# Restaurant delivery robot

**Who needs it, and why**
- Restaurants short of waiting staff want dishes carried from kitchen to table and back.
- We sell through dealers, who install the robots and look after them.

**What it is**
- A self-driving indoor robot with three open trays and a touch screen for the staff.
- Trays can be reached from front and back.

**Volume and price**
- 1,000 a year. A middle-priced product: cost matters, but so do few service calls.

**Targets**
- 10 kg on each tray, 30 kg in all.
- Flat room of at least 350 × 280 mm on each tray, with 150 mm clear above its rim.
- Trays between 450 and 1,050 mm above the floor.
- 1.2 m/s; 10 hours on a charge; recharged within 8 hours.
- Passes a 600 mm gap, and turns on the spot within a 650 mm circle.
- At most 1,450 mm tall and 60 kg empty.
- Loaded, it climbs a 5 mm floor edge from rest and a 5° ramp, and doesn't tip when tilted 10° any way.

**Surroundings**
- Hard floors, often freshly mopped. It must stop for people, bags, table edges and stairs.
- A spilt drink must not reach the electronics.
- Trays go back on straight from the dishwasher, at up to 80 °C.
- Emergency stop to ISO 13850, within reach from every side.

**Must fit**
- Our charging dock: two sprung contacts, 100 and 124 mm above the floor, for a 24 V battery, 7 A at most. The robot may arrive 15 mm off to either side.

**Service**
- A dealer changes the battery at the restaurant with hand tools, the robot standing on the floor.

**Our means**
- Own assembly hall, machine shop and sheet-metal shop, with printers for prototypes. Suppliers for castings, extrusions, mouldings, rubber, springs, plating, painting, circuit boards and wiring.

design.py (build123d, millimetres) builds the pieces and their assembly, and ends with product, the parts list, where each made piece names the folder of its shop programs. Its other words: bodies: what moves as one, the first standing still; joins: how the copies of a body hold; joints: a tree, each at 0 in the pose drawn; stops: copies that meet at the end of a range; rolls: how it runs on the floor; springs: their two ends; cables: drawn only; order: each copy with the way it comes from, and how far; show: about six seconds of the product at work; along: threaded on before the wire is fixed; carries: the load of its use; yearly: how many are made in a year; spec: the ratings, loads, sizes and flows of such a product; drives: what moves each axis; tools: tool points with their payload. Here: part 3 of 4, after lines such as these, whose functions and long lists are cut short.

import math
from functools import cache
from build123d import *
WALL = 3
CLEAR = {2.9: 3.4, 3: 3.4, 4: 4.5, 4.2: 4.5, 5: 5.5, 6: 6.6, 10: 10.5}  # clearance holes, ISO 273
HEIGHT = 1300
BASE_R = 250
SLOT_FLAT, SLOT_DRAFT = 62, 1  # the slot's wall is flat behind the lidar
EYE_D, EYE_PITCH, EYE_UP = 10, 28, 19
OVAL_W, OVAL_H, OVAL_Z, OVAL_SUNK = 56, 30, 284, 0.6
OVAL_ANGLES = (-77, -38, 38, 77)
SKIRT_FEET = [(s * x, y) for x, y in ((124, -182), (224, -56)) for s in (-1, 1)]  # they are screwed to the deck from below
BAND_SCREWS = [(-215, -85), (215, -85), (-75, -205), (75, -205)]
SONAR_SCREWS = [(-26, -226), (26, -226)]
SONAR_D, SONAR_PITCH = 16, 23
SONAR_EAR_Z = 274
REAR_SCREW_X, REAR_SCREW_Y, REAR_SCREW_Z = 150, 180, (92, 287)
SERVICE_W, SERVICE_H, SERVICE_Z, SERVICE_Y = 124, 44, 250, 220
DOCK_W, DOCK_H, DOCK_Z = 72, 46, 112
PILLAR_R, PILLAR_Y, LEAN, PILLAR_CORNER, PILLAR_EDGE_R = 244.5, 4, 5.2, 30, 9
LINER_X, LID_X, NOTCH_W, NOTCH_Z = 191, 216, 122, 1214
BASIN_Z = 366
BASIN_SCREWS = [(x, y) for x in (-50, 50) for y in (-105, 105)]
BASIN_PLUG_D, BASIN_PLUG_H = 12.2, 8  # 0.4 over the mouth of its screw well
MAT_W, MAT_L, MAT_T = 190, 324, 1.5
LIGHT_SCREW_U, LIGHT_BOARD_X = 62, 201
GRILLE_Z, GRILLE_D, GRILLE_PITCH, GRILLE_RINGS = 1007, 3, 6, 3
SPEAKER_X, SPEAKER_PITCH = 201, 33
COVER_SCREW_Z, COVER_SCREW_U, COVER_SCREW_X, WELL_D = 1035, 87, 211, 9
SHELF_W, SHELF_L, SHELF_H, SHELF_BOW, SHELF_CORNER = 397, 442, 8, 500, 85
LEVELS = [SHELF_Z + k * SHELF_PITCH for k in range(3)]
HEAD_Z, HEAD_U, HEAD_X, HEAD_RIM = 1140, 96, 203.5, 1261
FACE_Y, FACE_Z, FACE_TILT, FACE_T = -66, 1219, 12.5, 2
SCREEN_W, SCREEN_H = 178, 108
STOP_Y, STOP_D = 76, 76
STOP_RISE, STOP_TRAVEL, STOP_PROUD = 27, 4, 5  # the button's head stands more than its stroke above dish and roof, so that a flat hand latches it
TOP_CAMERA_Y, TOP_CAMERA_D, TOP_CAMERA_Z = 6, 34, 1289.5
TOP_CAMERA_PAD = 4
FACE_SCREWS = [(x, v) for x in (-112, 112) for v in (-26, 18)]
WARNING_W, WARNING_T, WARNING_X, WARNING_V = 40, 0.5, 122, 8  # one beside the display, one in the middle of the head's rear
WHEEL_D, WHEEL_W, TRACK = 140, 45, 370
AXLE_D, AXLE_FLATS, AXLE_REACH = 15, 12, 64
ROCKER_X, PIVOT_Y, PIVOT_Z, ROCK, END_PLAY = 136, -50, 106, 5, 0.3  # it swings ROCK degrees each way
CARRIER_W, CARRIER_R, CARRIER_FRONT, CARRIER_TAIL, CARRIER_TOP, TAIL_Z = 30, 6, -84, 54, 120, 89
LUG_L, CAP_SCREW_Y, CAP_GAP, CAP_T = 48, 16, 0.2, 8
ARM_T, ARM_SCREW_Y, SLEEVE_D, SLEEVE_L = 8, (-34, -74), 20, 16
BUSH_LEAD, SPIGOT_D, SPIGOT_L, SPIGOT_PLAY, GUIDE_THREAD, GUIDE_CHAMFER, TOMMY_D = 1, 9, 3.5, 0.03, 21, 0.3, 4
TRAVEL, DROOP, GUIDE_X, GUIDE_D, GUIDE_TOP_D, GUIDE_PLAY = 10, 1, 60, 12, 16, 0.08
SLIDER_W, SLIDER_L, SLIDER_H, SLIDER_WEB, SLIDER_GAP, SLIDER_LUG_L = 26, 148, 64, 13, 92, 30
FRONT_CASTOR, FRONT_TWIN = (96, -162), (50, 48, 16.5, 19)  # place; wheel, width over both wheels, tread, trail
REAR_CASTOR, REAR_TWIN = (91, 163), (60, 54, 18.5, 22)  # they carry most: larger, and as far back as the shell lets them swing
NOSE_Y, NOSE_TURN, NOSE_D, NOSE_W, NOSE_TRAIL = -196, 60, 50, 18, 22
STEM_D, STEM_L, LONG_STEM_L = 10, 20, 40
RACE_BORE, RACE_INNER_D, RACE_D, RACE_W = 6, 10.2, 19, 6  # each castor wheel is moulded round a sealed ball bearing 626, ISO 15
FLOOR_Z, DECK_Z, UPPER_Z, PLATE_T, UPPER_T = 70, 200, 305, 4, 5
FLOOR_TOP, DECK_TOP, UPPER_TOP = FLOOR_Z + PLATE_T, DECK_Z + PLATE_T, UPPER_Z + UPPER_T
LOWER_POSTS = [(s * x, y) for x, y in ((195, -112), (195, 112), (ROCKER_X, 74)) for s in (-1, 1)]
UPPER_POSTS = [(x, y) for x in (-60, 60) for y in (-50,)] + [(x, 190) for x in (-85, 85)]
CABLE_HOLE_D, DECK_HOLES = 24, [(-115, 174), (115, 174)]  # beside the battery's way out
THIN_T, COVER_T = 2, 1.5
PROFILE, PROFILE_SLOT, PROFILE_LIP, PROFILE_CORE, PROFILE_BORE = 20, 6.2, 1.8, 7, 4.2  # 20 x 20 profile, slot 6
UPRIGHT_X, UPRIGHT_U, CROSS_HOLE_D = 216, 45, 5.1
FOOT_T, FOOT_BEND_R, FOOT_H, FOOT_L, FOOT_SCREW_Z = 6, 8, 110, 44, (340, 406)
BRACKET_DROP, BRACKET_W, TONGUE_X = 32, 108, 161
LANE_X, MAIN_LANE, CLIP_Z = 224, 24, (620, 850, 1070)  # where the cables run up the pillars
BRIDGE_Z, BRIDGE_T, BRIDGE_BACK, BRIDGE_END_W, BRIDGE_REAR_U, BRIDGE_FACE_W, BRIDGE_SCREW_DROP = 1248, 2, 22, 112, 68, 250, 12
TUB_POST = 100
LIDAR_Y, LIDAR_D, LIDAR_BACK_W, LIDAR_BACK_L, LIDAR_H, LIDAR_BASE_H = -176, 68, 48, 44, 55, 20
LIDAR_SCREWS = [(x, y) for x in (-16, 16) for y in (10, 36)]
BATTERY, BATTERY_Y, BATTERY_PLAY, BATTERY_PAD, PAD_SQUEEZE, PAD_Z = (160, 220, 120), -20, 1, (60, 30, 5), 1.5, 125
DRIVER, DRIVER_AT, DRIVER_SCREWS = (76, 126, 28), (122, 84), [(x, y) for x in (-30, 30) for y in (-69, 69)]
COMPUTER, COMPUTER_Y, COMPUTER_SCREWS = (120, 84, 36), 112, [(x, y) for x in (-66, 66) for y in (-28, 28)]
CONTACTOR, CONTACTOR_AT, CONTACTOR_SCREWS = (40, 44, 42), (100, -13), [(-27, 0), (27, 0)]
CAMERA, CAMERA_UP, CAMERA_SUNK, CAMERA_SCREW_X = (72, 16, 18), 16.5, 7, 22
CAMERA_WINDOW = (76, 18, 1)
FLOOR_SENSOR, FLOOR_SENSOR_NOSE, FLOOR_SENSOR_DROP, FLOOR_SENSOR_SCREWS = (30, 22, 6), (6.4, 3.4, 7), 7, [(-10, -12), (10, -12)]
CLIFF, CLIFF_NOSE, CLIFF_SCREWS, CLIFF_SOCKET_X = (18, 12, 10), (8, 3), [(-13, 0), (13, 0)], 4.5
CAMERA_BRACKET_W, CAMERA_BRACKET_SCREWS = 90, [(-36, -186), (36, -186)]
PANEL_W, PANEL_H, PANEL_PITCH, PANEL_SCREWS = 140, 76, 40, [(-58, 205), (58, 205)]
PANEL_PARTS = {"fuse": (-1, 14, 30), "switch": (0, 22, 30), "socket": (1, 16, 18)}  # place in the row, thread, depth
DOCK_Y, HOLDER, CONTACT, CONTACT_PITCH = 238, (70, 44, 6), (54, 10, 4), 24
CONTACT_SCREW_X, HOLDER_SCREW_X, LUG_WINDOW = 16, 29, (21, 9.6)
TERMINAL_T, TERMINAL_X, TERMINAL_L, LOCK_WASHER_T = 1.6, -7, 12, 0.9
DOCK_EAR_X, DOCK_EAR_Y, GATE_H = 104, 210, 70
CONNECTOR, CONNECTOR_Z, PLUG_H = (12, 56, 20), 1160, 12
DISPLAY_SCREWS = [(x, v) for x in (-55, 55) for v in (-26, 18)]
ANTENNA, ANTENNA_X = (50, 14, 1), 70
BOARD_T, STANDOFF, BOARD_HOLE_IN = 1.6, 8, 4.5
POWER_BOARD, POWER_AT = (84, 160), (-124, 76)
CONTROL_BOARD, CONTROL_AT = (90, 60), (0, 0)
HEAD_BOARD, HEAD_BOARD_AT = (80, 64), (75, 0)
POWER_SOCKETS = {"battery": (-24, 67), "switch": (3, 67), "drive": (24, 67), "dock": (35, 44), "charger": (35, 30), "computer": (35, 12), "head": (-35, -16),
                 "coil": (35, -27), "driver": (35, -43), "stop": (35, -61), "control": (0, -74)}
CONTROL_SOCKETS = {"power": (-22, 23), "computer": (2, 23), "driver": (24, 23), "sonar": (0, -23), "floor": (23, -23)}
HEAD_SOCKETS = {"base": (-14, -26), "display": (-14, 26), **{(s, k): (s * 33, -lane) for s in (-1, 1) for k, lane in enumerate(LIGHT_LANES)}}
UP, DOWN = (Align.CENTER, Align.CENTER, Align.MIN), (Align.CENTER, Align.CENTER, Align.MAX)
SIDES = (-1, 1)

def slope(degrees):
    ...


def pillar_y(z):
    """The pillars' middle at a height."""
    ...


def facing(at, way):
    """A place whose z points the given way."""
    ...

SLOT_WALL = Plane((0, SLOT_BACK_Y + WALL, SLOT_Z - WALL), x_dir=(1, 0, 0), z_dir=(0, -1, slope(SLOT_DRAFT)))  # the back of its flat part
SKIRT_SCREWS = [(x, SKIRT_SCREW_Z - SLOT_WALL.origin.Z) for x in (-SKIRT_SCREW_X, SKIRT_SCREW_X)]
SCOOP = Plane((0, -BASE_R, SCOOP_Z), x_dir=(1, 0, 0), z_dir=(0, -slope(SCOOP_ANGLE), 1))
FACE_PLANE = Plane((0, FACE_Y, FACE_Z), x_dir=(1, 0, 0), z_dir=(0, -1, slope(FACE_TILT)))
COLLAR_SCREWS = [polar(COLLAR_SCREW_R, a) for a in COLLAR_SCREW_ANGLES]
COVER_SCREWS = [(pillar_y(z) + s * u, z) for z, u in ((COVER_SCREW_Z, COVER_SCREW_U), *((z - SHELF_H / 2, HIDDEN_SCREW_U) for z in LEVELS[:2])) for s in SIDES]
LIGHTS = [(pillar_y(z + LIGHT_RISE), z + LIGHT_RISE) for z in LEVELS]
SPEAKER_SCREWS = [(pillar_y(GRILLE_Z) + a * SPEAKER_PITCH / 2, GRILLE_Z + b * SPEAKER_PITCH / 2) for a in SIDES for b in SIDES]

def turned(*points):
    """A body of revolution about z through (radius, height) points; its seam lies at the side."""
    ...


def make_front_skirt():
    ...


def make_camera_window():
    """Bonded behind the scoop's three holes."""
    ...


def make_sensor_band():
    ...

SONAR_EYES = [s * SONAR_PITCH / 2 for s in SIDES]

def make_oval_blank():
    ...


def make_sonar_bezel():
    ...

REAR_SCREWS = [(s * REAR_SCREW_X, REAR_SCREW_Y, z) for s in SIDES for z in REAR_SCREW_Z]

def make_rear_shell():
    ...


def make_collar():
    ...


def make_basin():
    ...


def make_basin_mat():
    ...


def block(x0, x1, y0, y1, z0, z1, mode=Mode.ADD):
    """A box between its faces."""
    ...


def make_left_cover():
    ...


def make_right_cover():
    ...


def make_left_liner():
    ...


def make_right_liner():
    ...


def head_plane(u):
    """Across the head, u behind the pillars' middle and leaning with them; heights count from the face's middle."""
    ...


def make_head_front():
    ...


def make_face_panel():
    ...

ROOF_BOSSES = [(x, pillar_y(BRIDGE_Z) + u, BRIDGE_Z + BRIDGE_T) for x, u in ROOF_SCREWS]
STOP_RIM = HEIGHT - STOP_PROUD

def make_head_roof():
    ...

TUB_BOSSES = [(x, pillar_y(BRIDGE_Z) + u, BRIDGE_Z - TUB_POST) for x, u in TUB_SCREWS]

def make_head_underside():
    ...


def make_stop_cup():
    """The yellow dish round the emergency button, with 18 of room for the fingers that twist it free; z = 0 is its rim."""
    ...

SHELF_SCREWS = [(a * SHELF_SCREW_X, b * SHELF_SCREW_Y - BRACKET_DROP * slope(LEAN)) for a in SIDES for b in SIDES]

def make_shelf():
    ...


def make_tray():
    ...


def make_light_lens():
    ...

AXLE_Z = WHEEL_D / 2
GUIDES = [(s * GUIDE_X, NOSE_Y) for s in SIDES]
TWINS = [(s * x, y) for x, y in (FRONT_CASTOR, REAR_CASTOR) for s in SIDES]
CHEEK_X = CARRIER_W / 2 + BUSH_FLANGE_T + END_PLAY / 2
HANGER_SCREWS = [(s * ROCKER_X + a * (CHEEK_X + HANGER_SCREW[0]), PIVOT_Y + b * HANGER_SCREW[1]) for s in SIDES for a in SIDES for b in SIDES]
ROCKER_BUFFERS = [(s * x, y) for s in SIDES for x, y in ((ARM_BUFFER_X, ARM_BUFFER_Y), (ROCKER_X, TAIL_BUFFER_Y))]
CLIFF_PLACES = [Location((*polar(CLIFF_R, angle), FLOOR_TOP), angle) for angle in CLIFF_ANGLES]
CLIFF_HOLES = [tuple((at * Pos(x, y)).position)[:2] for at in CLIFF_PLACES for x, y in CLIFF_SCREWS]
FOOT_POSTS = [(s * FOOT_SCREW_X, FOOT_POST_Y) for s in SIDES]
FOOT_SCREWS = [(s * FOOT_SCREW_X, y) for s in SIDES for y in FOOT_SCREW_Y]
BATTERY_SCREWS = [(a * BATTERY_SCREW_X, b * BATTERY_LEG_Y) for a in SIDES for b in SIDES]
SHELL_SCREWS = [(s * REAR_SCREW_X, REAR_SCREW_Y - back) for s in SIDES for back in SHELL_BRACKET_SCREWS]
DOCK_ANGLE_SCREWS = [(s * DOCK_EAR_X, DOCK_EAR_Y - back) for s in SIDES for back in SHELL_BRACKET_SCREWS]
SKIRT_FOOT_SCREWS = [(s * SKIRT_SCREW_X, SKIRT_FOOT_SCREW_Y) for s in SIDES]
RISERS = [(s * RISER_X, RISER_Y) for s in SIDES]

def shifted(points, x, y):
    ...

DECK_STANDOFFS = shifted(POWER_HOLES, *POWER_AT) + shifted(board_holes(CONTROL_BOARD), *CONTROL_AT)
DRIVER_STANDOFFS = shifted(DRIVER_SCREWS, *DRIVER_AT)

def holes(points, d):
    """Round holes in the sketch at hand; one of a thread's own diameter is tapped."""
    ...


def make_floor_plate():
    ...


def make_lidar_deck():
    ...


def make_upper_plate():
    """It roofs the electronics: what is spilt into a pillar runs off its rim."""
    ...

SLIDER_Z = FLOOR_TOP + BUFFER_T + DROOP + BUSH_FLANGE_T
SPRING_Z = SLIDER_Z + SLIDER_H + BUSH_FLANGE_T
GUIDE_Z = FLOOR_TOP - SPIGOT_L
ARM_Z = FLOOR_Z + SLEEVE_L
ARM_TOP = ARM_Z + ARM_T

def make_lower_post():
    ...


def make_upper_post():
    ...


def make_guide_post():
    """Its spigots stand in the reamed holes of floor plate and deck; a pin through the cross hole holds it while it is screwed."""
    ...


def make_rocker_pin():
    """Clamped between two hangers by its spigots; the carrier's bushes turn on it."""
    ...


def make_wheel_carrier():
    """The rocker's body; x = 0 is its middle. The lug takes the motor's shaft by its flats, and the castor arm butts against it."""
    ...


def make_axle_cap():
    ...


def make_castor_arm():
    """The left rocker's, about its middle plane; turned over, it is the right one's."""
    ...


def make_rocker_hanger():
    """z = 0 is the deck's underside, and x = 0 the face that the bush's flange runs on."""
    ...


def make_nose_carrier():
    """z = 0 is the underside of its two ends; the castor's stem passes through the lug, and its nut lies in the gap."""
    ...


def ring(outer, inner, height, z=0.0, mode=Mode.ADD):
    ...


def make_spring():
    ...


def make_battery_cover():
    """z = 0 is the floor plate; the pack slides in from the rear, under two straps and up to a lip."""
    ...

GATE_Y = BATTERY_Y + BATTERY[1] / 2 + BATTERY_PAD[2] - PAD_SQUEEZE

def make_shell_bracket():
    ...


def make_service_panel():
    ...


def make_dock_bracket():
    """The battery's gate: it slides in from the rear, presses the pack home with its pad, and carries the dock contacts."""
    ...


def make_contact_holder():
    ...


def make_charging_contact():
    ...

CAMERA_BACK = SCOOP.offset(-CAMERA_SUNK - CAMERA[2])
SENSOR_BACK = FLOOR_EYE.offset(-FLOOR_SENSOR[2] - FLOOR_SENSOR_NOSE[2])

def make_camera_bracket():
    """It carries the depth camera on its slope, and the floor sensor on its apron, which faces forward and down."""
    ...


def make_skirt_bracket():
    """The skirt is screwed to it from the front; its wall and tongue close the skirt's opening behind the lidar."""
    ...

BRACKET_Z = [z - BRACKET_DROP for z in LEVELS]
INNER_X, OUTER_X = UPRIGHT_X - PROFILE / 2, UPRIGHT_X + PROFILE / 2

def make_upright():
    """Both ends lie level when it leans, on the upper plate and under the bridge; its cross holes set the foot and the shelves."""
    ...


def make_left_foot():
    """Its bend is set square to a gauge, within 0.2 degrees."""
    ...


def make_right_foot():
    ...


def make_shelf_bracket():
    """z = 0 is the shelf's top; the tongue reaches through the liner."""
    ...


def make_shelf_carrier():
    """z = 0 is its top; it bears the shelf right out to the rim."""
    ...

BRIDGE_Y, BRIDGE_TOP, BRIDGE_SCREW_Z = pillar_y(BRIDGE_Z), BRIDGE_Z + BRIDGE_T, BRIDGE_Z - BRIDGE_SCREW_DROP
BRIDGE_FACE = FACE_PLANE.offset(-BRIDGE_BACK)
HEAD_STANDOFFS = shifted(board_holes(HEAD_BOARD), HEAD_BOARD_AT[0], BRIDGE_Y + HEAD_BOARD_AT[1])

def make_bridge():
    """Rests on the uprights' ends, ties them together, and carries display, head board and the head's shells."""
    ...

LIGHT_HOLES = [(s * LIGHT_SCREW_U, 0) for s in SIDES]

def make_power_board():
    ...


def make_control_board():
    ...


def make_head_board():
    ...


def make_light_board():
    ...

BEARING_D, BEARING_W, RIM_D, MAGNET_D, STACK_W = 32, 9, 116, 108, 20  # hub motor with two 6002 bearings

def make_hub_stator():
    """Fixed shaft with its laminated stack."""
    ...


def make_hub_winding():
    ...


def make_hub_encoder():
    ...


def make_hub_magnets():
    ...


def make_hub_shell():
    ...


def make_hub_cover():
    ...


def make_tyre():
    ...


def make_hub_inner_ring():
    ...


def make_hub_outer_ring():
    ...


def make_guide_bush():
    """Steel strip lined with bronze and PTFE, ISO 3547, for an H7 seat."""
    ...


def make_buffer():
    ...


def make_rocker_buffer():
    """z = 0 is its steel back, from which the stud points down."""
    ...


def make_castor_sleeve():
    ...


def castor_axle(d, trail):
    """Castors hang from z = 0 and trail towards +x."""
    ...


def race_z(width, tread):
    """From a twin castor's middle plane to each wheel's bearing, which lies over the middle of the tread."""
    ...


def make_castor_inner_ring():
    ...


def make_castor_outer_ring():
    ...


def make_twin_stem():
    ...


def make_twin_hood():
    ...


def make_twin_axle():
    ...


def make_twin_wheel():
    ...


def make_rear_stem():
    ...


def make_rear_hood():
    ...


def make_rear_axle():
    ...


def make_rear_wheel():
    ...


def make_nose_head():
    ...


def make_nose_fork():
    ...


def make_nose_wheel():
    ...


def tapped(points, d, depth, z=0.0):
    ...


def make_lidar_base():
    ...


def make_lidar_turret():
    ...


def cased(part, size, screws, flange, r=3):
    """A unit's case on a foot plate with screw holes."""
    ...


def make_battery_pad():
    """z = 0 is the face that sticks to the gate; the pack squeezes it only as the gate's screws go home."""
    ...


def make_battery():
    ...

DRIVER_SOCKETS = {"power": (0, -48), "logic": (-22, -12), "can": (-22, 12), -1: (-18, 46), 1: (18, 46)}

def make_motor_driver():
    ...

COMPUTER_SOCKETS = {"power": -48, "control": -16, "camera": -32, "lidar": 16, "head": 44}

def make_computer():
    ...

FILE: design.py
def make_contactor():
    with BuildPart() as part:
        cased(part, CONTACTOR, CONTACTOR_SCREWS, 2)
        with Locations(*[(0, s * 11, CONTACTOR[2]) for s in SIDES]):
            Cylinder(5, 6, align=UP)  # main terminals
        with Locations((-13, -14, CONTACTOR[2])):
            Box(8, 10, 6, align=UP)  # coil socket
    return part.part


def make_depth_camera():
    """z = 0 is its back."""
    with BuildPart() as part:
        Box(*CAMERA, align=UP)
        fillet(part.edges().filter_by(Axis.Z), 4)
        with Locations(*[(k * EYE_PITCH, 0, CAMERA[2]) for k in (-1, 0, 1)]):
            Cylinder(5, 1, align=UP)
        tapped([(s * CAMERA_SCREW_X, 0) for s in SIDES], 3, 6)
    return part.part


def make_floor_sensor():
    """z = 0 is its back, and z its line of sight. Its nose stands free in the skirt's eye, and its 45 degree field lies on the floor from 0.15 m ahead."""
    with BuildPart() as part:
        with Locations((0, -FLOOR_SENSOR_DROP)):
            Box(*FLOOR_SENSOR, align=UP)
        fillet(part.edges().filter_by(Axis.Z), 2)
        with BuildSketch(Plane.XY.offset(FLOOR_SENSOR[2])):
            SlotOverall(*FLOOR_SENSOR_NOSE[:2])
        extrude(amount=FLOOR_SENSOR_NOSE[2])
        tapped(FLOOR_SENSOR_SCREWS, 3, 5)
    return part.part


def make_cliff_sensor():
    """z = 0 lies on the floor plate; its nose looks straight down through a hole, and the chain's two sockets are on top."""
    with BuildPart() as part:
        with BuildSketch():
            RectangleRounded(2 * CLIFF_SCREWS[-1][0] + 8, CLIFF[1], 3)
            holes(CLIFF_SCREWS, CLEAR[3])
        extrude(amount=THIN_T)
        Box(*CLIFF, align=UP)
        ring(CLIFF_NOSE[0], 0, CLIFF_NOSE[1], -CLIFF_NOSE[1])
        with Locations(*[(s * CLIFF_SOCKET_X, 0, CLIFF[2]) for s in SIDES]):
            Box(5, 9, 3, align=UP)
    return part.part


def make_ring_terminal():
    """z = 0 lies on the contact; the barrel is bent up."""
    with BuildPart() as part:
        with BuildSketch():
            Circle(4)
            Rectangle(-TERMINAL_X, 4.2, align=(Align.MAX, Align.CENTER))
            holes([(0, 0)], 4.3)
        extrude(amount=TERMINAL_T)
        with Locations((TERMINAL_X, 0)):
            Cylinder(2.1, TERMINAL_L, align=UP)
    return part.part


def make_lock_washer():
    with BuildPart() as part:
        ring(7.6, 4.1, LOCK_WASHER_T)
    return part.part


def make_basin_plug():
    """z = 0 is its top, flush with the mat's recess."""
    with BuildPart() as part:
        add(turned((BASIN_PLUG_D / 2 - 0.5, -BASIN_PLUG_H), (BASIN_PLUG_D / 2, 2 - BASIN_PLUG_H), (BASIN_PLUG_D / 2, 0)))
        ring(BASIN_PLUG_D - 5, 0, BASIN_PLUG_H - 2, -BASIN_PLUG_H, Mode.SUBTRACT)
    return part.part


def make_pillar_socket():
    """The end of a pillar's harness; x = 0 sticks to the liner, and its mouth points to +z."""
    t, w, h = CONNECTOR
    with BuildPart() as part:
        block(0, t, -w / 2, w / 2, 0, h)
        block(1.5, t - 1.5, 2 - w / 2, w / 2 - 2, h - 9, h, Mode.SUBTRACT)
        block(t, t + 1, -3, 3, h - 5, h - 3)  # catch
    return part.part


def make_head_plug():
    """The end of the head's harness, in the socket's coordinates; its latch keys it."""
    t, w, h = CONNECTOR
    with BuildPart() as part:
        block(1.6, t - 1.6, 2.1 - w / 2, w / 2 - 2.1, h - 8.8, h)
        block(0.5, t, 1 - w / 2, w / 2 - 1, h, h + PLUG_H)
        with BuildSketch(Plane.XZ):
            Polygon((t, h + PLUG_H), (t, h + PLUG_H - 3), (t + 1.2, h + PLUG_H - 3), (t + 1.2, h - 5.1), (t + 0.3, h - 5.1), (t + 1.2, h - 8), (t + 2.4, h - 8), (t + 2.4, h + PLUG_H), align=None)
        extrude(amount=3, both=True)
    return part.part


def make_sonar():
    ear = SONAR_SCREWS[1]
    with BuildPart() as part:
        block(-21, 21, -BASE_R + 8, ear[1] - 5, SONAR_EAR_Z, 2 * OVAL_Z - SONAR_EAR_Z)
        block(-ear[0] - 5, ear[0] + 5, ear[1] - 6, ear[1] + 5, SONAR_EAR_Z, SONAR_EAR_Z + 2)
        tapped(SONAR_SCREWS, CLEAR[2.9], 2, SONAR_EAR_Z)
        with Locations(*[facing((x, -BASE_R + 8, OVAL_Z), (0, -1, 0)) for x in SONAR_EYES]):
            Cylinder(SONAR_D / 2, 6, align=UP)
    return part.part

def panel_part(d, depth, collar, height):
    """z = 0 is the panel's face; the threaded body and two terminals lie behind it."""
    ring(collar, 0, height)
    ring(d, 0, 10, -10)
    ring(d - 2, 0, depth - 14, 4 - depth)
    with Locations(*[(0, s * 3.5, 4 - depth) for s in SIDES]):
        Box(4.8, 0.8, 4, align=DOWN)


def panel_nut(d):
    with BuildPart() as part:
        with BuildSketch():
            RegularPolygon(d / 2 + 2, 6, major_radius=False)
            holes([(0, 0)], d)
        extrude(amount=-3)
    return part.part


def make_fuse_nut():
    return panel_nut(PANEL_PARTS["fuse"][1])


def make_switch_nut():
    return panel_nut(PANEL_PARTS["switch"][1])


def make_socket_nut():
    return panel_nut(PANEL_PARTS["socket"][1])


def make_fuse_holder():
    with BuildPart() as part:
        panel_part(*PANEL_PARTS["fuse"][1:], 18, 3)
        ring(15, 0, 10, 3)
    return part.part


def make_main_switch():
    with BuildPart() as part:
        panel_part(*PANEL_PARTS["switch"][1:], 28, 4)
        with Locations((0, 0, 4)):
            Box(7, 24, 12, align=UP)
    return part.part


def make_charge_socket():
    with BuildPart() as part:
        panel_part(*PANEL_PARTS["socket"][1:], 19, 2)
        ring(16, 12.5, 5, 2)
        with Locations(*[(s * 3, 0, 2) for s in SIDES]):
            Cylinder(1.2, 4, align=UP)
    return part.part


def make_top_camera():
    with BuildPart() as part:
        ring(TOP_CAMERA_D, 0, 3.5)
        chamfer(part.edges().sort_by(Axis.Z)[-1], 1)
        ring(24, 0, 1, 2.5, Mode.SUBTRACT)
        ring(22, 0, 30, -30)
    return part.part


def make_ceiling_lens():
    with BuildPart() as part:
        ring(24, 0, 1, 2.5)
    return part.part


def make_stop_body():
    with BuildPart() as part:
        ring(20, 13.4, 5)
        ring(16, 0, 9.5, -9.5)
    return part.part


def make_stop_head():
    with BuildPart() as part:
        ring(30, 0, 14, STOP_RISE - 14)
        fillet(part.edges().sort_by(Axis.Z)[-1], 7)
        ring(13.2, 0, STOP_RISE - 14 - STOP_TRAVEL, STOP_TRAVEL)
    return part.part


def make_stop_nut():
    with BuildPart() as part:
        ring(20, 16, 4, -6)
    return part.part


def make_stop_contacts():
    with BuildPart() as part:
        with Locations((0, 0, -9.5)):
            Box(20, 20, 6, align=DOWN)
            with GridLocations(8.8, 0, 2, 1):
                Box(8.5, 17.8, 18.5, align=DOWN)
            with GridLocations(8.8, 13, 2, 2):
                Box(2.8, 0.5, 24.5, align=DOWN)
    return part.part


DISPLAY_SOCKETS = {"camera": (0, -5), "power": (15, -5), "link": (29, -5), "speaker": (39, 2), "antenna": (39, -12)}


def make_display():
    """z = 0 is the touch glass; the Android board lies in the case behind it."""
    with BuildPart() as part:
        with BuildSketch():
            RectangleRounded(SCREEN_W, SCREEN_H, 2)
        extrude(amount=-8)
        with BuildSketch(Plane.XY.offset(-8)):
            RectangleRounded(150, 84, 5)
        extrude(amount=8 - BRIDGE_BACK)
        block(-43, 43, -17, 7, -BRIDGE_BACK - 5, -BRIDGE_BACK)
        tapped(DISPLAY_SCREWS, 3, 6, -BRIDGE_BACK)
    return part.part


SPEAKER_W, SPEAKER_DEEP, SPEAKER_FLANGE = 40, 18, 1.5


def make_speaker():
    """z = 0 is the flange's front; the sound goes to +z."""
    with BuildPart() as part:
        with BuildSketch():
            RectangleRounded(SPEAKER_W, SPEAKER_W, 3.5)
            holes([(a * SPEAKER_PITCH / 2, b * SPEAKER_PITCH / 2) for a in SIDES for b in SIDES], 3.2)
        extrude(amount=-SPEAKER_FLANGE)
        add(turned((15, -SPEAKER_DEEP), (15, -8), (18, -SPEAKER_FLANGE)))
        add(turned((6, -5), (16.5, 0)), mode=Mode.SUBTRACT)
        block(-5, 5, -19, -14, -10, -8)  # terminals
    return part.part


def make_antenna():
    with BuildPart() as part:
        Box(*ANTENNA, align=UP)
    return part.part


def make_head_warning():
    """z = 0 is its sticky back."""
    with BuildPart() as part:
        with BuildSketch():
            RectangleRounded(WARNING_W, WARNING_W, 4)
        extrude(amount=WARNING_T)
    return part.part


def grommet(plate):
    """z = 0 is the plate's top."""
    with BuildPart() as part:
        ring(CABLE_HOLE_D, CABLE_HOLE_D - 3, plate, -plate)
        ring(CABLE_HOLE_D + 3, CABLE_HOLE_D - 3, 1.5)
        ring(CABLE_HOLE_D + 1.6, CABLE_HOLE_D - 3, 1.5, -plate - 1.5)
        chamfer(part.edges().group_by(Axis.Z)[0].sort_by(SortBy.RADIUS)[-1], 1)
    return part.part


def make_cable_bush():
    return grommet(PLATE_T)


def make_riser_bush():
    return grommet(UPPER_T)


def make_cable_clip():
    """z = 0 lies on the upright; x runs along its slot. The cable snaps in from +z."""
    eye = (LANE_X - UPRIGHT_X, UPRIGHT_U - PROFILE / 2 - MAIN_LANE)
    with BuildPart() as part:
        with BuildSketch(Plane.YZ):
            side = [(4.5, -PROFILE_LIP - 1.5), (4.5, -PROFILE_LIP), (3, -PROFILE_LIP), (3, 0), (6, 0), (6, 2)]
            Polygon(*side, (eye[0] + 2, eye[1] - 3), (eye[0] - 3, eye[1]), *[(-y, z) for y, z in side[::-1]], align=None)
            with Locations(eye):
                Circle(5)
            holes([eye], 6.5)
            with Locations(eye):
                Rectangle(6, 3, rotation=90, align=(Align.MIN, Align.CENTER), mode=Mode.SUBTRACT)
        extrude(amount=4, both=True)
    return part.part


# ---------------------------------------------------------------- fasteners

HEADS = {"ISO7380": {3: (5.7, 1.65, 2), 4: (7.6, 2.2, 2.5), 5: (9.5, 2.75, 3), 6: (10.5, 3.3, 4)}, "ISO4762": {6: (10, 6, 5)}, "TAPPING": {2.9: (5.5, 2.4, 0), 4.2: (8, 3.5, 0)}}  # across, high, key


@cache
def screw(name):
    """A screw by its standard's name; z = 0 is under the head."""
    kind, size = name.split()
    d, length = map(float, size.lstrip("M").split("x"))
    across, high, key = HEADS[kind][d]
    tip = [(0.1 * d, -length), (d / 2, 0.8 * d - length)] if kind == "TAPPING" else [(0.39 * d, -length), (d / 2, 0.11 * d - length)]
    crown = {"ISO7380": [(0.5, 0.15), (0.44, 0.45), (0.21, 1)], "ISO4762": [(0.5, 0.9), (0.45, 1)], "TAPPING": [(0.5, 0.5), (0.32, 1)]}[kind]
    with BuildPart() as part:
        add(turned(*tip, (d / 2, 0), (across / 2, 0), *[(r * across, z * high) for r, z in crown]))
        with BuildSketch(Plane.XY.offset(high)):
            if key:
                RegularPolygon(key / 2, 6, major_radius=False)
            else:
                Rectangle(0.55 * across, 0.12 * across)
                Rectangle(0.12 * across, 0.55 * across)
        extrude(amount=-0.55 * high, mode=Mode.SUBTRACT)
    return part.part


FLANGES = {5: (11.8, 1), 6: (13.6, 1.2)}  # ISO 7380-2: across, thick


@cache
def flanged_screw(d, length):
    with BuildPart() as part:
        add(screw(f"ISO7380 M{d}x{length}"))
        ring(FLANGES[d][0], d, FLANGES[d][1])
    return part.part


def hexagon(flats, height):
    with BuildSketch() as section:
        RegularPolygon(flats / 2, 6, major_radius=False)
    extrude(section.sketch, amount=height)


def lock_nut(d, flats, height, crown, overall):
    with BuildPart() as part:
        hexagon(flats, height)
        ring(crown, 0, overall - height, height)
        ring(d, 0, overall, 0, Mode.SUBTRACT)
    return part.part


def make_castor_nut():
    return lock_nut(STEM_D, 16, 8.4, 15, 11.4)


def make_standoff_nut():
    return lock_nut(3, 5.5, 2.4, 5.2, 4)


def make_standoff():
    with BuildPart() as part:
        hexagon(5.5, STANDOFF)
        ring(3, 0, 6, -6)
        ring(3, 0, 6, STANDOFF - 6, Mode.SUBTRACT)
    return part.part


def make_head_spacer():
    with BuildPart() as part:
        hexagon(7, TUB_POST)
        for z in (0, TUB_POST - 10):
            ring(4, 0, 10, z, Mode.SUBTRACT)
    return part.part


NUT_H, NUT_RIB = 3.7, 0.8


def make_slot_nut():
    """z = 0 bears under the slot's lips; x runs along the slot. It is pushed in flush with the upright's end, where its sprung ball keeps it."""
    with BuildPart() as part:
        with BuildSketch(Plane.YZ):
            side = [(3, -NUT_H), (4.75, -2), (4.75, 0), (2.95, 0), (2.95, NUT_RIB)]
            Polygon(*side, *[(-y, z) for y, z in side[::-1]], align=None)
        extrude(amount=BRIDGE_SCREW_DROP - 0.5)
        extrude(part.faces().sort_by(Axis.X)[0], amount=5.5)
        with Locations((7.5, 0, PROFILE_CORE / 2 + PROFILE_LIP - PROFILE / 2 + 1.25)):
            Sphere(1.25)
        Cylinder(2.5, 4 * NUT_H, mode=Mode.SUBTRACT)
    return part.part


# ---------------------------------------------------------------- places

ALONG_PILLAR = (0, math.sin(math.radians(LEAN)), math.cos(math.radians(LEAN)))
SCREEN_WAY = tuple(FACE_PLANE.z_dir)


def above(points, z):
    return [Pos(x, y, z) for x, y in points]


def below(points, z):
    return [facing((x, y, z), (0, 0, -1)) for x, y in points]


def inward(points, x):
    """Places on both pillars that face the trays, from (y, z) points; the right-hand pillar's come first."""
    return [facing((s * x, y, z), (-s, 0, 0)) for s in SIDES for y, z in points]


def outward(points, x):
    return [facing((s * x, y, z), (s, 0, 0)) for s in SIDES for y, z in points]


def rearward(points, y):
    return [facing((x, y, z), (0, 1, 0)) for x, z in points]


def behind(plane, points, t):
    """Screws that come from behind a flange."""
    return [plane.location * at for at in below(points, -t)]


def on_pivots(reach):
    """Places that face away from each rocker on both its sides."""
    return [facing((s * ROCKER_X + a * reach, PIVOT_Y, PIVOT_Z), (a, 0, 0)) for s in SIDES for a in SIDES]


def on_uprights(heights):
    return [(pillar_y(z) + s * UPRIGHT_U, z) for z in heights for s in SIDES]


def in_slots(height):
    """Slot nuts under the uprights' outer faces."""
    return [Location(Plane((s * (OUTER_X - PROFILE_LIP), y, z), x_dir=ALONG_PILLAR, z_dir=(s, 0, 0))) for s in SIDES for y, z in on_uprights([height])]


HUBS = [facing((s * TRACK / 2, 0, AXLE_Z), (s, 0, 0)) for s in SIDES]
HUB_BEARINGS = [hub * Pos(0, 0, z) for hub in HUBS for z in (BEARING_W, -2 * BEARING_W)]
CARRIERS = [(s * ROCKER_X, 0) for s in SIDES]
PIVOTS = [facing((s * ROCKER_X, PIVOT_Y, PIVOT_Z), (1, 0, 0)) for s in SIDES]
ARM_PLACES = [Location((s * ROCKER_X, 0, ARM_Z + ARM_T / 2), (0, 90 - s * 90, 0)) for s in SIDES]
HANGER_PLACES = [Location((s * ROCKER_X + a * CHEEK_X, PIVOT_Y, DECK_Z), 90 - a * 90) for s in SIDES for a in SIDES]
CAP_Z = AXLE_Z - AXLE_FLATS / 2 - CAP_T
DRIVER_Z = DECK_TOP + STANDOFF
TWIN_PLACES = [Location((x, y, FLOOR_Z), 90) for x, y in TWINS]
TWIN_AXLES = [at * Location(castor_axle(d, trail), (s * 90, 0, 0)) for at, (d, width, tread, trail) in zip(TWIN_PLACES, [FRONT_TWIN] * 2 + [REAR_TWIN] * 2) for s in SIDES]
TWIN_RACES = [at * Pos(0, 0, race_z(width, tread)) for at, (d, width, tread, trail) in zip(TWIN_AXLES, [FRONT_TWIN] * 4 + [REAR_TWIN] * 4)]
NOSE_PLACE = Location((0, NOSE_Y, FLOOR_Z), 90 - NOSE_TURN)
NOSE_AXLE = NOSE_PLACE * Location(castor_axle(NOSE_D, NOSE_TRAIL), (90, 0, 0))
NOSE_RACE = NOSE_AXLE * Pos(0, 0, -RACE_W / 2)
LIDAR_PLACE = Pos(0, LIDAR_Y, DECK_TOP)
CAMERA_PLACE = CAMERA_BACK.location * Pos(0, CAMERA_UP, 0)
CONTACT_Z = [DOCK_Z + s * CONTACT_PITCH / 2 for s in SIDES]
TERMINAL_PLACES = [facing((0, DOCK_Y + HOLDER[2], z), (0, -1, 0)) for z in CONTACT_Z]
PANEL_PLACES = {name: facing((place * PANEL_PITCH, SERVICE_Y, SERVICE_Z), (0, 1, 0)) for name, (place, d, depth) in PANEL_PARTS.items()}
POWER_PLACE, CONTROL_PLACE = above([POWER_AT, CONTROL_AT], DECK_TOP + STANDOFF)
HEAD_BOARD_PLACE = facing((HEAD_BOARD_AT[0], BRIDGE_Y + HEAD_BOARD_AT[1], BRIDGE_Z - STANDOFF), (0, 0, -1))
LIGHT_PLACES = [Location(Plane((s * (LIGHT_BOARD_X + BOARD_T), y, z), x_dir=(0, -s, 0), z_dir=(-s, 0, 0))) for s in SIDES for y, z in LIGHTS]
SPEAKER_PLACES = [Location(Plane((s * SPEAKER_X, pillar_y(GRILLE_Z), GRILLE_Z), x_dir=(0, s, 0), z_dir=(-s, 0, 0))) for s in SIDES]
ANTENNA_PLACES = above([(s * ANTENNA_X, pillar_y(HEAD_Z) - 30) for s in SIDES], HEAD_Z + WALL)
WARNING_PLACES = [FACE_PLANE.location * Pos(WARNING_X, WARNING_V, 0), Location(Plane(head_plane(HEAD_U).origin, x_dir=(-1, 0, 0), z_dir=(0, 1, -slope(LEAN))))]
STOP_PLACE = Pos(0, STOP_Y, HEIGHT - STOP_RISE)
CONNECTOR_PLACES = [Location(Plane((s * (LINER_X + WALL), pillar_y(CONNECTOR_Z), CONNECTOR_Z), x_dir=(s, 0, 0), z_dir=ALONG_PILLAR)) for s in SIDES]
TOP_CAMERA_PLACE = Pos(0, TOP_CAMERA_Y, TOP_CAMERA_Z)
TRAY_Z = [z + WALL - SHELF_H for z in LEVELS]
TUB_POSTS = [at[:2] for at in TUB_BOSSES]
CLIPPED = [(-1, -1), (-1, 1), (1, -1)]  # pillar and upright of the stop, supply and network cables
CLIP_PLACES = [Location((s * UPRIGHT_X, pillar_y(z) + u * UPRIGHT_U, z), (-LEAN, 0, 0)) * Location(Plane((0, -u * PROFILE / 2, 0), x_dir=(0, 0, s * u), z_dir=(0, -u, 0))) for s, u in CLIPPED for z in CLIP_Z]

if __name__ == "__main__":
    lower_post, upper_post, guide_post, carrier, cap, spring = make_lower_post(), make_upper_post(), make_guide_post(), make_wheel_carrier(), make_axle_cap(), make_spring()
    bush, buffer, inner_ring, outer_ring = make_guide_bush(), make_buffer(), make_hub_inner_ring(), make_hub_outer_ring()
    stator, winding, encoder, magnets, hub_shell, hub_cover, tyre = make_hub_stator(), make_hub_winding(), make_hub_encoder(), make_hub_magnets(), make_hub_shell(), make_hub_cover(), make_tyre()
    front_stem, front_hood, front_wheel, castor_nut = make_twin_stem(), make_twin_hood(), make_twin_wheel(), make_castor_nut()
    rear_stem, rear_hood, rear_wheel = make_rear_stem(), make_rear_hood(), make_rear_wheel()
    front_axle, rear_axle, castor_inner_ring, castor_outer_ring = make_twin_axle(), make_rear_axle(), make_castor_inner_ring(), make_castor_outer_ring()
    ring_terminal, lock_washer, basin_plug, pillar_socket, head_plug = make_ring_terminal(), make_lock_washer(), make_basin_plug(), make_pillar_socket(), make_head_plug()
    shell_bracket, contact, standoff, cable_bush, blank = make_shell_bracket(), make_charging_contact(), make_standoff(), make_cable_bush(), make_oval_blank()
    upright, slot_nut, shelf_bracket, shelf_carrier, shelf, tray = make_upright(), make_slot_nut(), make_shelf_bracket(), make_shelf_carrier(), make_shelf(), make_tray()
    lens, light_board, speaker, antenna, spacer, warning = make_light_lens(), make_light_board(), make_speaker(), make_antenna(), make_head_spacer(), make_head_warning()
    riser_bush, cable_clip, standoff_nut, cliff_sensor = make_riser_bush(), make_cable_clip(), make_standoff_nut(), make_cliff_sensor()
    castor_arm, castor_sleeve, hanger, rocker_pin, rocker_buffer = make_castor_arm(), make_castor_sleeve(), make_rocker_hanger(), make_rocker_pin(), make_rocker_buffer()
    assembly = Compound(children=[
        Pos(0, 0, FLOOR_Z) * make_floor_plate(),  # Floor plate-1
        Pos(0, 0, DECK_Z) * make_lidar_deck(),  # Lidar deck-1
        Pos(0, 0, UPPER_Z) * make_upper_plate(),  # Upper plate-1
        *[at * lower_post for at in above(LOWER_POSTS, FLOOR_TOP)],  # Lower post
        *[at * guide_post for at in above(GUIDES, GUIDE_Z)],  # Guide post
        *[at * upper_post for at in above(UPPER_POSTS + FOOT_POSTS, DECK_TOP)],  # Upper post
        *[at * screw("ISO7380 M6x16") for at in below(LOWER_POSTS, FLOOR_Z)],  # Floor screw
        *[at * screw("ISO7380 M6x16") for at in above(LOWER_POSTS, DECK_TOP)],  # Deck screw
        *[at * flanged_screw(6, 20) for at in below(GUIDES, FLOOR_Z) + above(GUIDES, DECK_TOP)],  # Guide screw
        *[at * screw("ISO7380 M6x16") for at in below(UPPER_POSTS + FOOT_POSTS, DECK_Z)],  # Post screw
        *[at * screw("ISO7380 M6x16") for at in above(UPPER_POSTS, UPPER_TOP)],  # Upper plate screw
        # wheels and suspension
        *[at * carrier for at in above(CARRIERS, 0)],  # Wheel carrier
        *[at * bush for at in on_pivots(CARRIER_W / 2)],  # Rocker bush
        *[at * Pos(0, 0, -CHEEK_X - SPIGOT_L) * rocker_pin for at in PIVOTS],  # Rocker pin
        *[at * hanger for at in HANGER_PLACES],  # Rocker hanger
        *[at * flanged_screw(6, 12) for at in on_pivots(CHEEK_X + PLATE_T)],  # Rocker screw
        *[at * screw("ISO7380 M5x8") for at in below(HANGER_SCREWS, DECK_Z - PLATE_T)],  # Hanger screw
        *[at * rocker_buffer for at in above(ROCKER_BUFFERS, FLOOR_TOP)],  # Rocker buffer
        *[at * castor_arm for at in ARM_PLACES],  # Castor arm
        *[at * screw("ISO4762 M6x20") for at in below([(x, y) for x, _ in CARRIERS for y in ARM_SCREW_Y], ARM_Z)],  # Arm screw
        *[at * castor_sleeve for at in above(TWINS[:2], FLOOR_Z)],  # Castor sleeve
        *[at * cap for at in above(CARRIERS, CAP_Z)],  # Axle cap
        *[at * screw("ISO4762 M6x20") for at in below([(x, s * CAP_SCREW_Y) for x, y in CARRIERS for s in SIDES], CAP_Z)],  # Axle screw
        Pos(0, NOSE_Y, SLIDER_Z) * make_nose_carrier(),  # Nose carrier-1
        *[at * bush for at in above(GUIDES, SLIDER_Z + SLIDER_H)],  # Upper bush
        *[at * bush for at in below(GUIDES, SLIDER_Z)],  # Lower bush
        *[at * buffer for at in above(GUIDES, SPRING_Z + TRAVEL)],  # Bump buffer
        *[at * buffer for at in above(GUIDES, FLOOR_TOP)],  # Droop buffer
        *[at * spring for at in above(GUIDES, SPRING_Z)],  # Spring
        *[at * stator for at in HUBS],  # Hub stator
        *[at * winding for at in HUBS],  # Hub winding
        *[at * encoder for at in HUBS],  # Hub encoder
        *[at * inner_ring for at in HUB_BEARINGS],  # Hub inner ring
        *[at * outer_ring for at in HUB_BEARINGS],  # Hub outer ring
        *[at * magnets for at in HUBS],  # Hub magnets
        *[at * hub_shell for at in HUBS],  # Hub shell
        *[at * hub_cover for at in HUBS],  # Hub cover
        *[at * tyre for at in HUBS],  # Tyre
        *[at * front_stem for at in TWIN_PLACES[:2]],  # Castor stem
        *[at * front_hood for at in TWIN_PLACES[:2]],  # Castor hood
        *[at * front_axle for at in TWIN_AXLES[:4:2]],  # Castor axle
        *[at * castor_inner_ring for at in TWIN_RACES[:4]],  # Castor inner ring
        *[at * castor_outer_ring for at in TWIN_RACES[:4]],  # Castor outer ring
        *[at * front_wheel for at in TWIN_AXLES[:4]],  # Castor wheel
        *[at * rear_stem for at in TWIN_PLACES[2:]],  # Rear castor stem
        *[at * rear_hood for at in TWIN_PLACES[2:]],  # Rear castor hood
        *[at * rear_axle for at in TWIN_AXLES[4::2]],  # Rear castor axle
        *[at * castor_inner_ring for at in TWIN_RACES[4:]],  # Rear castor inner ring
        *[at * castor_outer_ring for at in TWIN_RACES[4:]],  # Rear castor outer ring
        *[at * rear_wheel for at in TWIN_AXLES[4:]],  # Rear castor wheel
        NOSE_PLACE * make_nose_head(),  # Nose castor head-1
        NOSE_PLACE * make_nose_fork(),  # Nose castor fork-1
        NOSE_RACE * castor_inner_ring,  # Nose castor inner ring-1
        NOSE_RACE * castor_outer_ring,  # Nose castor outer ring-1
        NOSE_AXLE * make_nose_wheel(),  # Nose castor wheel-1
        *[at * castor_nut for at in above(TWINS[:2], ARM_TOP) + above(TWINS[2:], FLOOR_TOP) + above([(0, NOSE_Y)], SLIDER_Z + SLIDER_WEB)],  # Castor nut
        # lower tier
        *[at * cliff_sensor for at in CLIFF_PLACES],  # Cliff sensor
        *[at * screw("ISO7380 M3x6") for at in above(CLIFF_HOLES, FLOOR_TOP + THIN_T)],  # Cliff sensor screw
        Pos(0, BATTERY_Y, FLOOR_TOP) * make_battery(),  # Battery-1
        Pos(0, BATTERY_Y, FLOOR_TOP) * make_battery_cover(),  # Battery cover-1
        facing((0, GATE_Y, PAD_Z), (0, -1, 0)) * make_battery_pad(),  # Battery pad-1
        *[at * screw("ISO7380 M4x6") for at in above(shifted(BATTERY_SCREWS, 0, BATTERY_Y), FLOOR_TOP + COVER_T)],  # Battery cover screw
        Pos(0, DOCK_Y, FLOOR_TOP) * make_dock_bracket(),  # Dock bracket-1
        *[at * screw("ISO7380 M4x8") for at in rearward([(s * DOCK_EAR_X, REAR_SCREW_Z[0]) for s in SIDES], DOCK_EAR_Y + PLATE_T)],  # Dock bracket screw
        *[Pos(s * DOCK_EAR_X, DOCK_EAR_Y, FLOOR_TOP) * shell_bracket for s in SIDES],  # Dock angle
        *[at * screw("ISO7380 M4x8") for at in above(DOCK_ANGLE_SCREWS, FLOOR_TOP + PLATE_T)],  # Dock angle screw
        facing((0, DOCK_Y, DOCK_Z), (0, 1, 0)) * make_contact_holder(),  # Contact holder-1
        *[at * screw("ISO7380 M4x10") for at in rearward([(s * HOLDER_SCREW_X, DOCK_Z) for s in SIDES], DOCK_Y + HOLDER[2])],  # Holder screw
        *[at * contact for at in rearward([(0, z) for z in CONTACT_Z], DOCK_Y + HOLDER[2])],  # Charging contact
        *[facing((s * CONTACT_SCREW_X, DOCK_Y, z), (0, -1, 0)) * screw("ISO7380 M4x10") for z in CONTACT_Z for s in SIDES],  # Contact screw
        *[at * ring_terminal for at in TERMINAL_PLACES],  # Ring terminal
        *[at * Pos(0, 0, TERMINAL_T) * lock_washer for at in TERMINAL_PLACES],  # Lock washer
        *[at * Pos(0, 0, TERMINAL_T + LOCK_WASHER_T) * screw("ISO7380 M4x6") for at in TERMINAL_PLACES],  # Terminal screw
        *[Pos(s * REAR_SCREW_X, REAR_SCREW_Y, FLOOR_TOP) * shell_bracket for s in SIDES],  # Lower shell bracket
        *[at * screw("ISO7380 M4x8") for at in above(SHELL_SCREWS, FLOOR_TOP + PLATE_T)],  # Lower bracket screw
        # deck
        LIDAR_PLACE * make_lidar_base(),  # Lidar base-1
        LIDAR_PLACE * make_lidar_turret(),  # Lidar turret-1
        *[at * screw("ISO7380 M3x8") for at in below(shifted(LIDAR_SCREWS, 0, LIDAR_Y), DECK_Z)],  # Lidar screw
        Pos() * make_camera_bracket(),  # Camera bracket-1
        *[at * screw("ISO7380 M4x6") for at in below(CAMERA_BRACKET_SCREWS, DECK_Z - THIN_T)],  # Camera bracket screw
        CAMERA_PLACE * make_depth_camera(),  # Depth camera-1
        *[at * screw("ISO7380 M3x6") for at in behind(CAMERA_BACK, [(s * CAMERA_SCREW_X, CAMERA_UP) for s in SIDES], THIN_T)],  # Camera screw
        SENSOR_BACK.location * make_floor_sensor(),  # Floor sensor-1
        *[at * screw("ISO7380 M3x6") for at in behind(SENSOR_BACK, FLOOR_SENSOR_SCREWS, THIN_T)],  # Floor sensor screw
        Pos() * make_skirt_bracket(),  # Skirt bracket-1
        *[at * screw("ISO7380 M4x6") for at in above(SKIRT_FOOT_SCREWS, DECK_TOP + THIN_T)],  # Skirt bracket screw
        Pos(0, COMPUTER_Y, DECK_TOP) * make_computer(),  # Computer-1
        *[at * screw("ISO7380 M4x6") for at in above(shifted(COMPUTER_SCREWS, 0, COMPUTER_Y), DECK_TOP + THIN_T)],  # Computer screw
        Pos(*CONTACTOR_AT, DECK_TOP) * make_contactor(),  # Contactor-1
        *[at * screw("ISO7380 M4x6") for at in above(shifted(CONTACTOR_SCREWS, *CONTACTOR_AT), DECK_TOP + THIN_T)],  # Contactor screw
        *[at * standoff for at in above(DECK_STANDOFFS + DRIVER_STANDOFFS, DECK_TOP)],  # Deck standoff
        Pos(*DRIVER_AT, DRIVER_Z) * make_motor_driver(),  # Motor driver-1
        *[at * screw("ISO7380 M3x6") for at in above(DRIVER_STANDOFFS, DRIVER_Z + THIN_T)],  # Driver screw
        POWER_PLACE * make_power_board(),  # Power board-1
        CONTROL_PLACE * make_control_board(),  # Control board-1
        *[at * screw("ISO7380 M3x6") for at in above(DECK_STANDOFFS, DECK_TOP + STANDOFF + BOARD_T)],  # Deck board screw
        Pos(0, SERVICE_Y, DECK_TOP) * make_service_panel(),  # Service panel-1
        *[at * screw("ISO7380 M4x6") for at in above(PANEL_SCREWS, DECK_TOP + THIN_T)],  # Panel screw
        PANEL_PLACES["fuse"] * make_fuse_holder(),  # Fuse holder-1
        PANEL_PLACES["switch"] * make_main_switch(),  # Main switch-1
        PANEL_PLACES["socket"] * make_charge_socket(),  # Charge socket-1
        PANEL_PLACES["fuse"] * Pos(0, 0, -THIN_T) * make_fuse_nut(),  # Fuse holder nut-1
        PANEL_PLACES["switch"] * Pos(0, 0, -THIN_T) * make_switch_nut(),  # Switch nut-1
        PANEL_PLACES["socket"] * Pos(0, 0, -THIN_T) * make_socket_nut(),  # Socket nut-1
        *[at * cable_bush for at in above(DECK_HOLES, DECK_TOP)],  # Cable bush
        *[at * riser_bush for at in above(RISERS, UPPER_TOP)],  # Riser bush
        # base shells
        Pos() * make_front_skirt(),  # Front skirt-1
        SCOOP.offset(-WALL - CAMERA_WINDOW[2]).location * Pos(0, CAMERA_UP, 0) * make_camera_window(),  # Camera window-1
        *[SLOT_WALL.location * at * screw("ISO7380 M4x8") for at in above(SKIRT_SCREWS, WALL * (1 + slope(SLOT_DRAFT)))],  # Skirt screw
        *[at * screw("TAPPING 4.2x13") for at in below(SKIRT_FEET, DECK_Z)],  # Skirt foot screw
        Pos() * make_sensor_band(),  # Sensor band-1
        *[at * screw("ISO7380 M4x8") for at in below(BAND_SCREWS, UPPER_Z - WALL)],  # Band screw
        *[Rot(0, 0, angle) * blank for angle in OVAL_ANGLES],  # Oval blank
        Pos() * make_sonar_bezel(),  # Sonar bezel-1
        Pos() * make_sonar(),  # Sonar-1
        *[at * screw("TAPPING 2.9x9.5") for at in above(SONAR_SCREWS, SONAR_EAR_Z + THIN_T)],  # Sonar screw

        *[Location((s * REAR_SCREW_X, REAR_SCREW_Y, UPPER_Z), (0, 180, 0)) * shell_bracket for s in SIDES],  # Upper shell bracket
        *[at * screw("ISO7380 M4x8") for at in below(SHELL_SCREWS, UPPER_Z - PLATE_T)],  # Upper bracket screw
        Pos() * make_rear_shell(),  # Rear shell-1
        *[at * screw("ISO7380 M4x8") for at in rearward([(x, z) for x, y, z in REAR_SCREWS], REAR_SCREW_Y + WALL)],  # Rear shell screw
        Pos() * make_collar(),  # Collar-1
        *[at * screw("ISO7380 M4x8") for at in above(COLLAR_SCREWS, UPPER_TOP + WALL)],  # Collar screw
        Pos() * make_basin(),  # Basin-1
        *[at * screw("ISO7380 M4x8") for at in above(BASIN_SCREWS, UPPER_TOP + WALL)],  # Basin screw
        *[at * basin_plug for at in above(BASIN_SCREWS, BASIN_Z - MAT_T)],  # Basin plug
        Pos(0, 0, BASIN_Z - MAT_T) * make_basin_mat(),  # Basin mat-1
        # pillars
        *[Location((s * UPRIGHT_X, y, z), (-LEAN, 0, 0)) * upright for s in SIDES for y, z in on_uprights([UPPER_TOP])],  # Upright
        Pos() * make_right_foot(),  # Right foot-1
        Pos() * make_left_foot(),  # Left foot-1
        *[at * flanged_screw(5, 25) for at in outward(on_uprights(FOOT_SCREW_Z), OUTER_X)],  # Upright screw
        *[at * screw("ISO7380 M5x12") for at in above(FOOT_SCREWS, UPPER_TOP + FOOT_T)],  # Foot screw
        *[at * screw("ISO7380 M6x20") for at in above(FOOT_POSTS, UPPER_TOP + FOOT_T)],  # Foot post screw
        *[at * cable_clip for at in CLIP_PLACES],  # Cable clip
        *[Location((0, pillar_y(z - BRACKET_DROP), z), 90 - s * 90) * shelf_bracket for s in SIDES for z in LEVELS],  # Shelf bracket
        *[at * flanged_screw(5, 25) for at in outward(on_uprights(BRACKET_Z), OUTER_X)],  # Shelf bracket screw
        Pos() * make_right_liner(),  # Right liner-1
        Pos() * make_left_liner(),  # Left liner-1
        *[at * screw("TAPPING 4.2x13") for at in outward([(pillar_y(z), z) for z in BRACKET_Z], INNER_X)],  # Liner screw
        *[at * lens for at in inward(LIGHTS, LINER_X + WALL)],  # Light lens
        *[at * light_board for at in LIGHT_PLACES],  # Light board
        *[at * screw("TAPPING 2.9x9.5") for at in outward([(y + u, z) for y, z in LIGHTS for u, v in LIGHT_HOLES], LIGHT_BOARD_X + BOARD_T)],  # Light screw
        *[at * speaker for at in SPEAKER_PLACES],  # Speaker
        *[at * screw("TAPPING 2.9x9.5") for at in outward(SPEAKER_SCREWS, SPEAKER_X + SPEAKER_FLANGE)],  # Speaker screw
        *[at * pillar_socket for at in CONNECTOR_PLACES],  # Pillar socket
        *[at * head_plug for at in CONNECTOR_PLACES],  # Head plug
        Pos() * make_right_cover(),  # Right cover-1
        Pos() * make_left_cover(),  # Left cover-1
        *[at * screw("TAPPING 4.2x13") for at in inward(COVER_SCREWS, COVER_SCREW_X - WALL)],  # Cover screw
        # shelves
        *[Pos(0, pillar_y(z), z - SHELF_H) * shelf_carrier for z in LEVELS],  # Shelf carrier
        *[Pos(0, pillar_y(z), z) * shelf for z in LEVELS],  # Shelf
        *[at * screw("ISO7380 M4x12") for z, floor in zip(LEVELS, TRAY_Z) for at in above(shifted(SHELF_SCREWS, 0, pillar_y(z)), floor)],  # Shelf screw
        *[Pos(0, pillar_y(z), floor) * tray for z, floor in zip(LEVELS, TRAY_Z)],  # Tray
        # head
        Pos() * make_bridge(),  # Bridge-1
        *[at * slot_nut for at in in_slots(BRIDGE_SCREW_Z)],  # Bridge nut
        *[at * screw("ISO7380 M5x8") for at in outward(on_uprights([BRIDGE_SCREW_Z]), OUTER_X + BRIDGE_T)],  # Bridge screw
        *[at * spacer for at in above(TUB_POSTS, BRIDGE_Z - TUB_POST)],  # Head spacer
        *[at * screw("ISO7380 M4x8") for at in above(TUB_POSTS, BRIDGE_TOP)],  # Spacer screw
        *[at * standoff for at in below(HEAD_STANDOFFS, BRIDGE_Z)],  # Head standoff
        *[at * standoff_nut for at in above(HEAD_STANDOFFS, BRIDGE_TOP)],  # Standoff nut
        HEAD_BOARD_PLACE * make_head_board(),  # Head board-1
        *[at * screw("ISO7380 M3x6") for at in below(HEAD_STANDOFFS, BRIDGE_Z - STANDOFF - BOARD_T)],  # Head board screw
        FACE_PLANE.location * make_display(),  # Display-1
        *[at * screw("ISO7380 M3x6") for at in behind(BRIDGE_FACE, DISPLAY_SCREWS, BRIDGE_T)],  # Display screw
        Pos() * make_head_front(),  # Head front-1
        *[at * screw("TAPPING 4.2x13") for at in behind(BRIDGE_FACE, FACE_SCREWS, BRIDGE_T)],  # Face screw
        FACE_PLANE.offset(-FACE_T).location * make_face_panel(),  # Face panel-1
        Pos() * make_head_roof(),  # Head roof-1
        *[at * screw("TAPPING 4.2x13") for at in below([boss_at[:2] for boss_at in ROOF_BOSSES], BRIDGE_Z)],  # Roof screw
        Pos(0, STOP_Y, STOP_RIM) * make_stop_cup(),  # Stop cup-1
        STOP_PLACE * make_stop_body(),  # Stop button body-1
        STOP_PLACE * make_stop_head(),  # Stop button head-1
        STOP_PLACE * make_stop_nut(),  # Stop button nut-1
        STOP_PLACE * make_stop_contacts(),  # Stop button contacts-1
        TOP_CAMERA_PLACE * make_top_camera(),  # Ceiling camera-1
        TOP_CAMERA_PLACE * make_ceiling_lens(),  # Ceiling lens-1
        TOP_CAMERA_PLACE * Pos(0, 0, -TOP_CAMERA_PAD) * make_switch_nut(),  # Camera nut-1
        Pos() * make_head_underside(),  # Head underside-1
        *[at * screw("ISO7380 M4x10") for at in below(TUB_POSTS, BRIDGE_Z - TUB_POST - WALL)],  # Underside screw
        *[at * antenna for at in ANTENNA_PLACES],  # Antenna
        *[at * warning for at in WARNING_PLACES],  # Head warning
    ])


# ---------------------------------------------------------------- cables, all

BEND = 3.7  # cable diameters
XT60_H, XT60_PITCH, VH_H, VH_PITCH, XH_H, XH_PITCH = 11.7, 7.2, 10.5, 4, 8.7, 2.5  # the boards' sockets
SPEAKER_LANE, NOTCH_LEVEL, PLUG_X = -7, NOTCH_Z + 8, LINER_X + WALL + CONNECTOR[0] / 2
LOW_LANE = DECK_TOP + 6  # under the skirt's ledge
RED, DARK, GREY = "red rubber", "black rubber", "grey rubber"


def cable(d, finish, *corners, starts_on="frame"):
    """A cable through its corners, each of them rounded; its first bend may ride on a moving body."""
    way = [Vector(corner) for corner in corners]
    marks = [(way[0], way[1] - way[0])]
    for a, b, c in zip(way, way[1:], way[2:]):
        m, n = (b - a).normalized(), (c - b).normalized()
        half = math.radians(m.get_angle(n)) / 2
        reach = max(BEND * d * math.tan(half), 1.5 * d)
        middle = [(b + (n - m).normalized() * reach * math.tan(half / 2), m + n)] if half > 0.4 else []
        marks += [(b - m * reach, m), *middle, (b + n * reach, n)]
    marks.append((way[-1], way[-1] - way[-2]))
    return {"d": d, "finish": finish, "through": [[starts_on if k < 4 else "frame", [round(v, 2) for v in at], [round(v, 3) for v in to.normalized()]] for k, (at, to) in enumerate(marks)]}


def spot(place, x, y, z):
    return (place * Pos(x, y, z)).position


def over(z, start, *corners):
    """From an upright socket to a height, and on at that height through corners in plan."""
    return [start, *[(*tuple(at)[:2], z) for at in (start, *corners)]]


def span(z, start, *corners):
    """From one upright socket to another."""
    return [*over(z, start, *corners), corners[-1]]


def power(name, x=0.0, y=0.0, height=XH_H):
    return spot(POWER_PLACE, POWER_SOCKETS[name][0] + x, POWER_SOCKETS[name][1] + y, height)


def control(name):
    return spot(CONTROL_PLACE, *CONTROL_SOCKETS[name], XH_H)


def head(name):
    return spot(HEAD_BOARD_PLACE, *HEAD_SOCKETS[name], XH_H)


def driver(name, x=0.0):
    return DRIVER_AT[0] + DRIVER_SOCKETS[name][0] + x, DRIVER_AT[1] + DRIVER_SOCKETS[name][1], DRIVER_Z + DRIVER[2] + 8


def contactor(x, y):
    return CONTACTOR_AT[0] + x, CONTACTOR_AT[1] + y, DECK_TOP + CONTACTOR[2] + 6


def computer(name, ahead=18):
    """The last two corners into one of the computer's sockets."""
    return [(COMPUTER_SOCKETS[name], COMPUTER_Y - COMPUTER[1] / 2 - 4 - y, DECK_TOP + 16) for y in (ahead, 0)]


def display(name, s=1, back=20):
    x, v = DISPLAY_SOCKETS[name]
    return [BRIDGE_FACE.from_local_coords((s * x, v, -5 - z)) for z in (back, 0)]


def terminal(name, s, ahead=16):
    """The last two corners onto the upper (1) or lower (-1) terminal of a part in the service panel."""
    place, d, depth = PANEL_PARTS[name]
    return [(place * PANEL_PITCH, SERVICE_Y - depth - y, SERVICE_Z + s * 3.5) for y in (ahead, 0)]
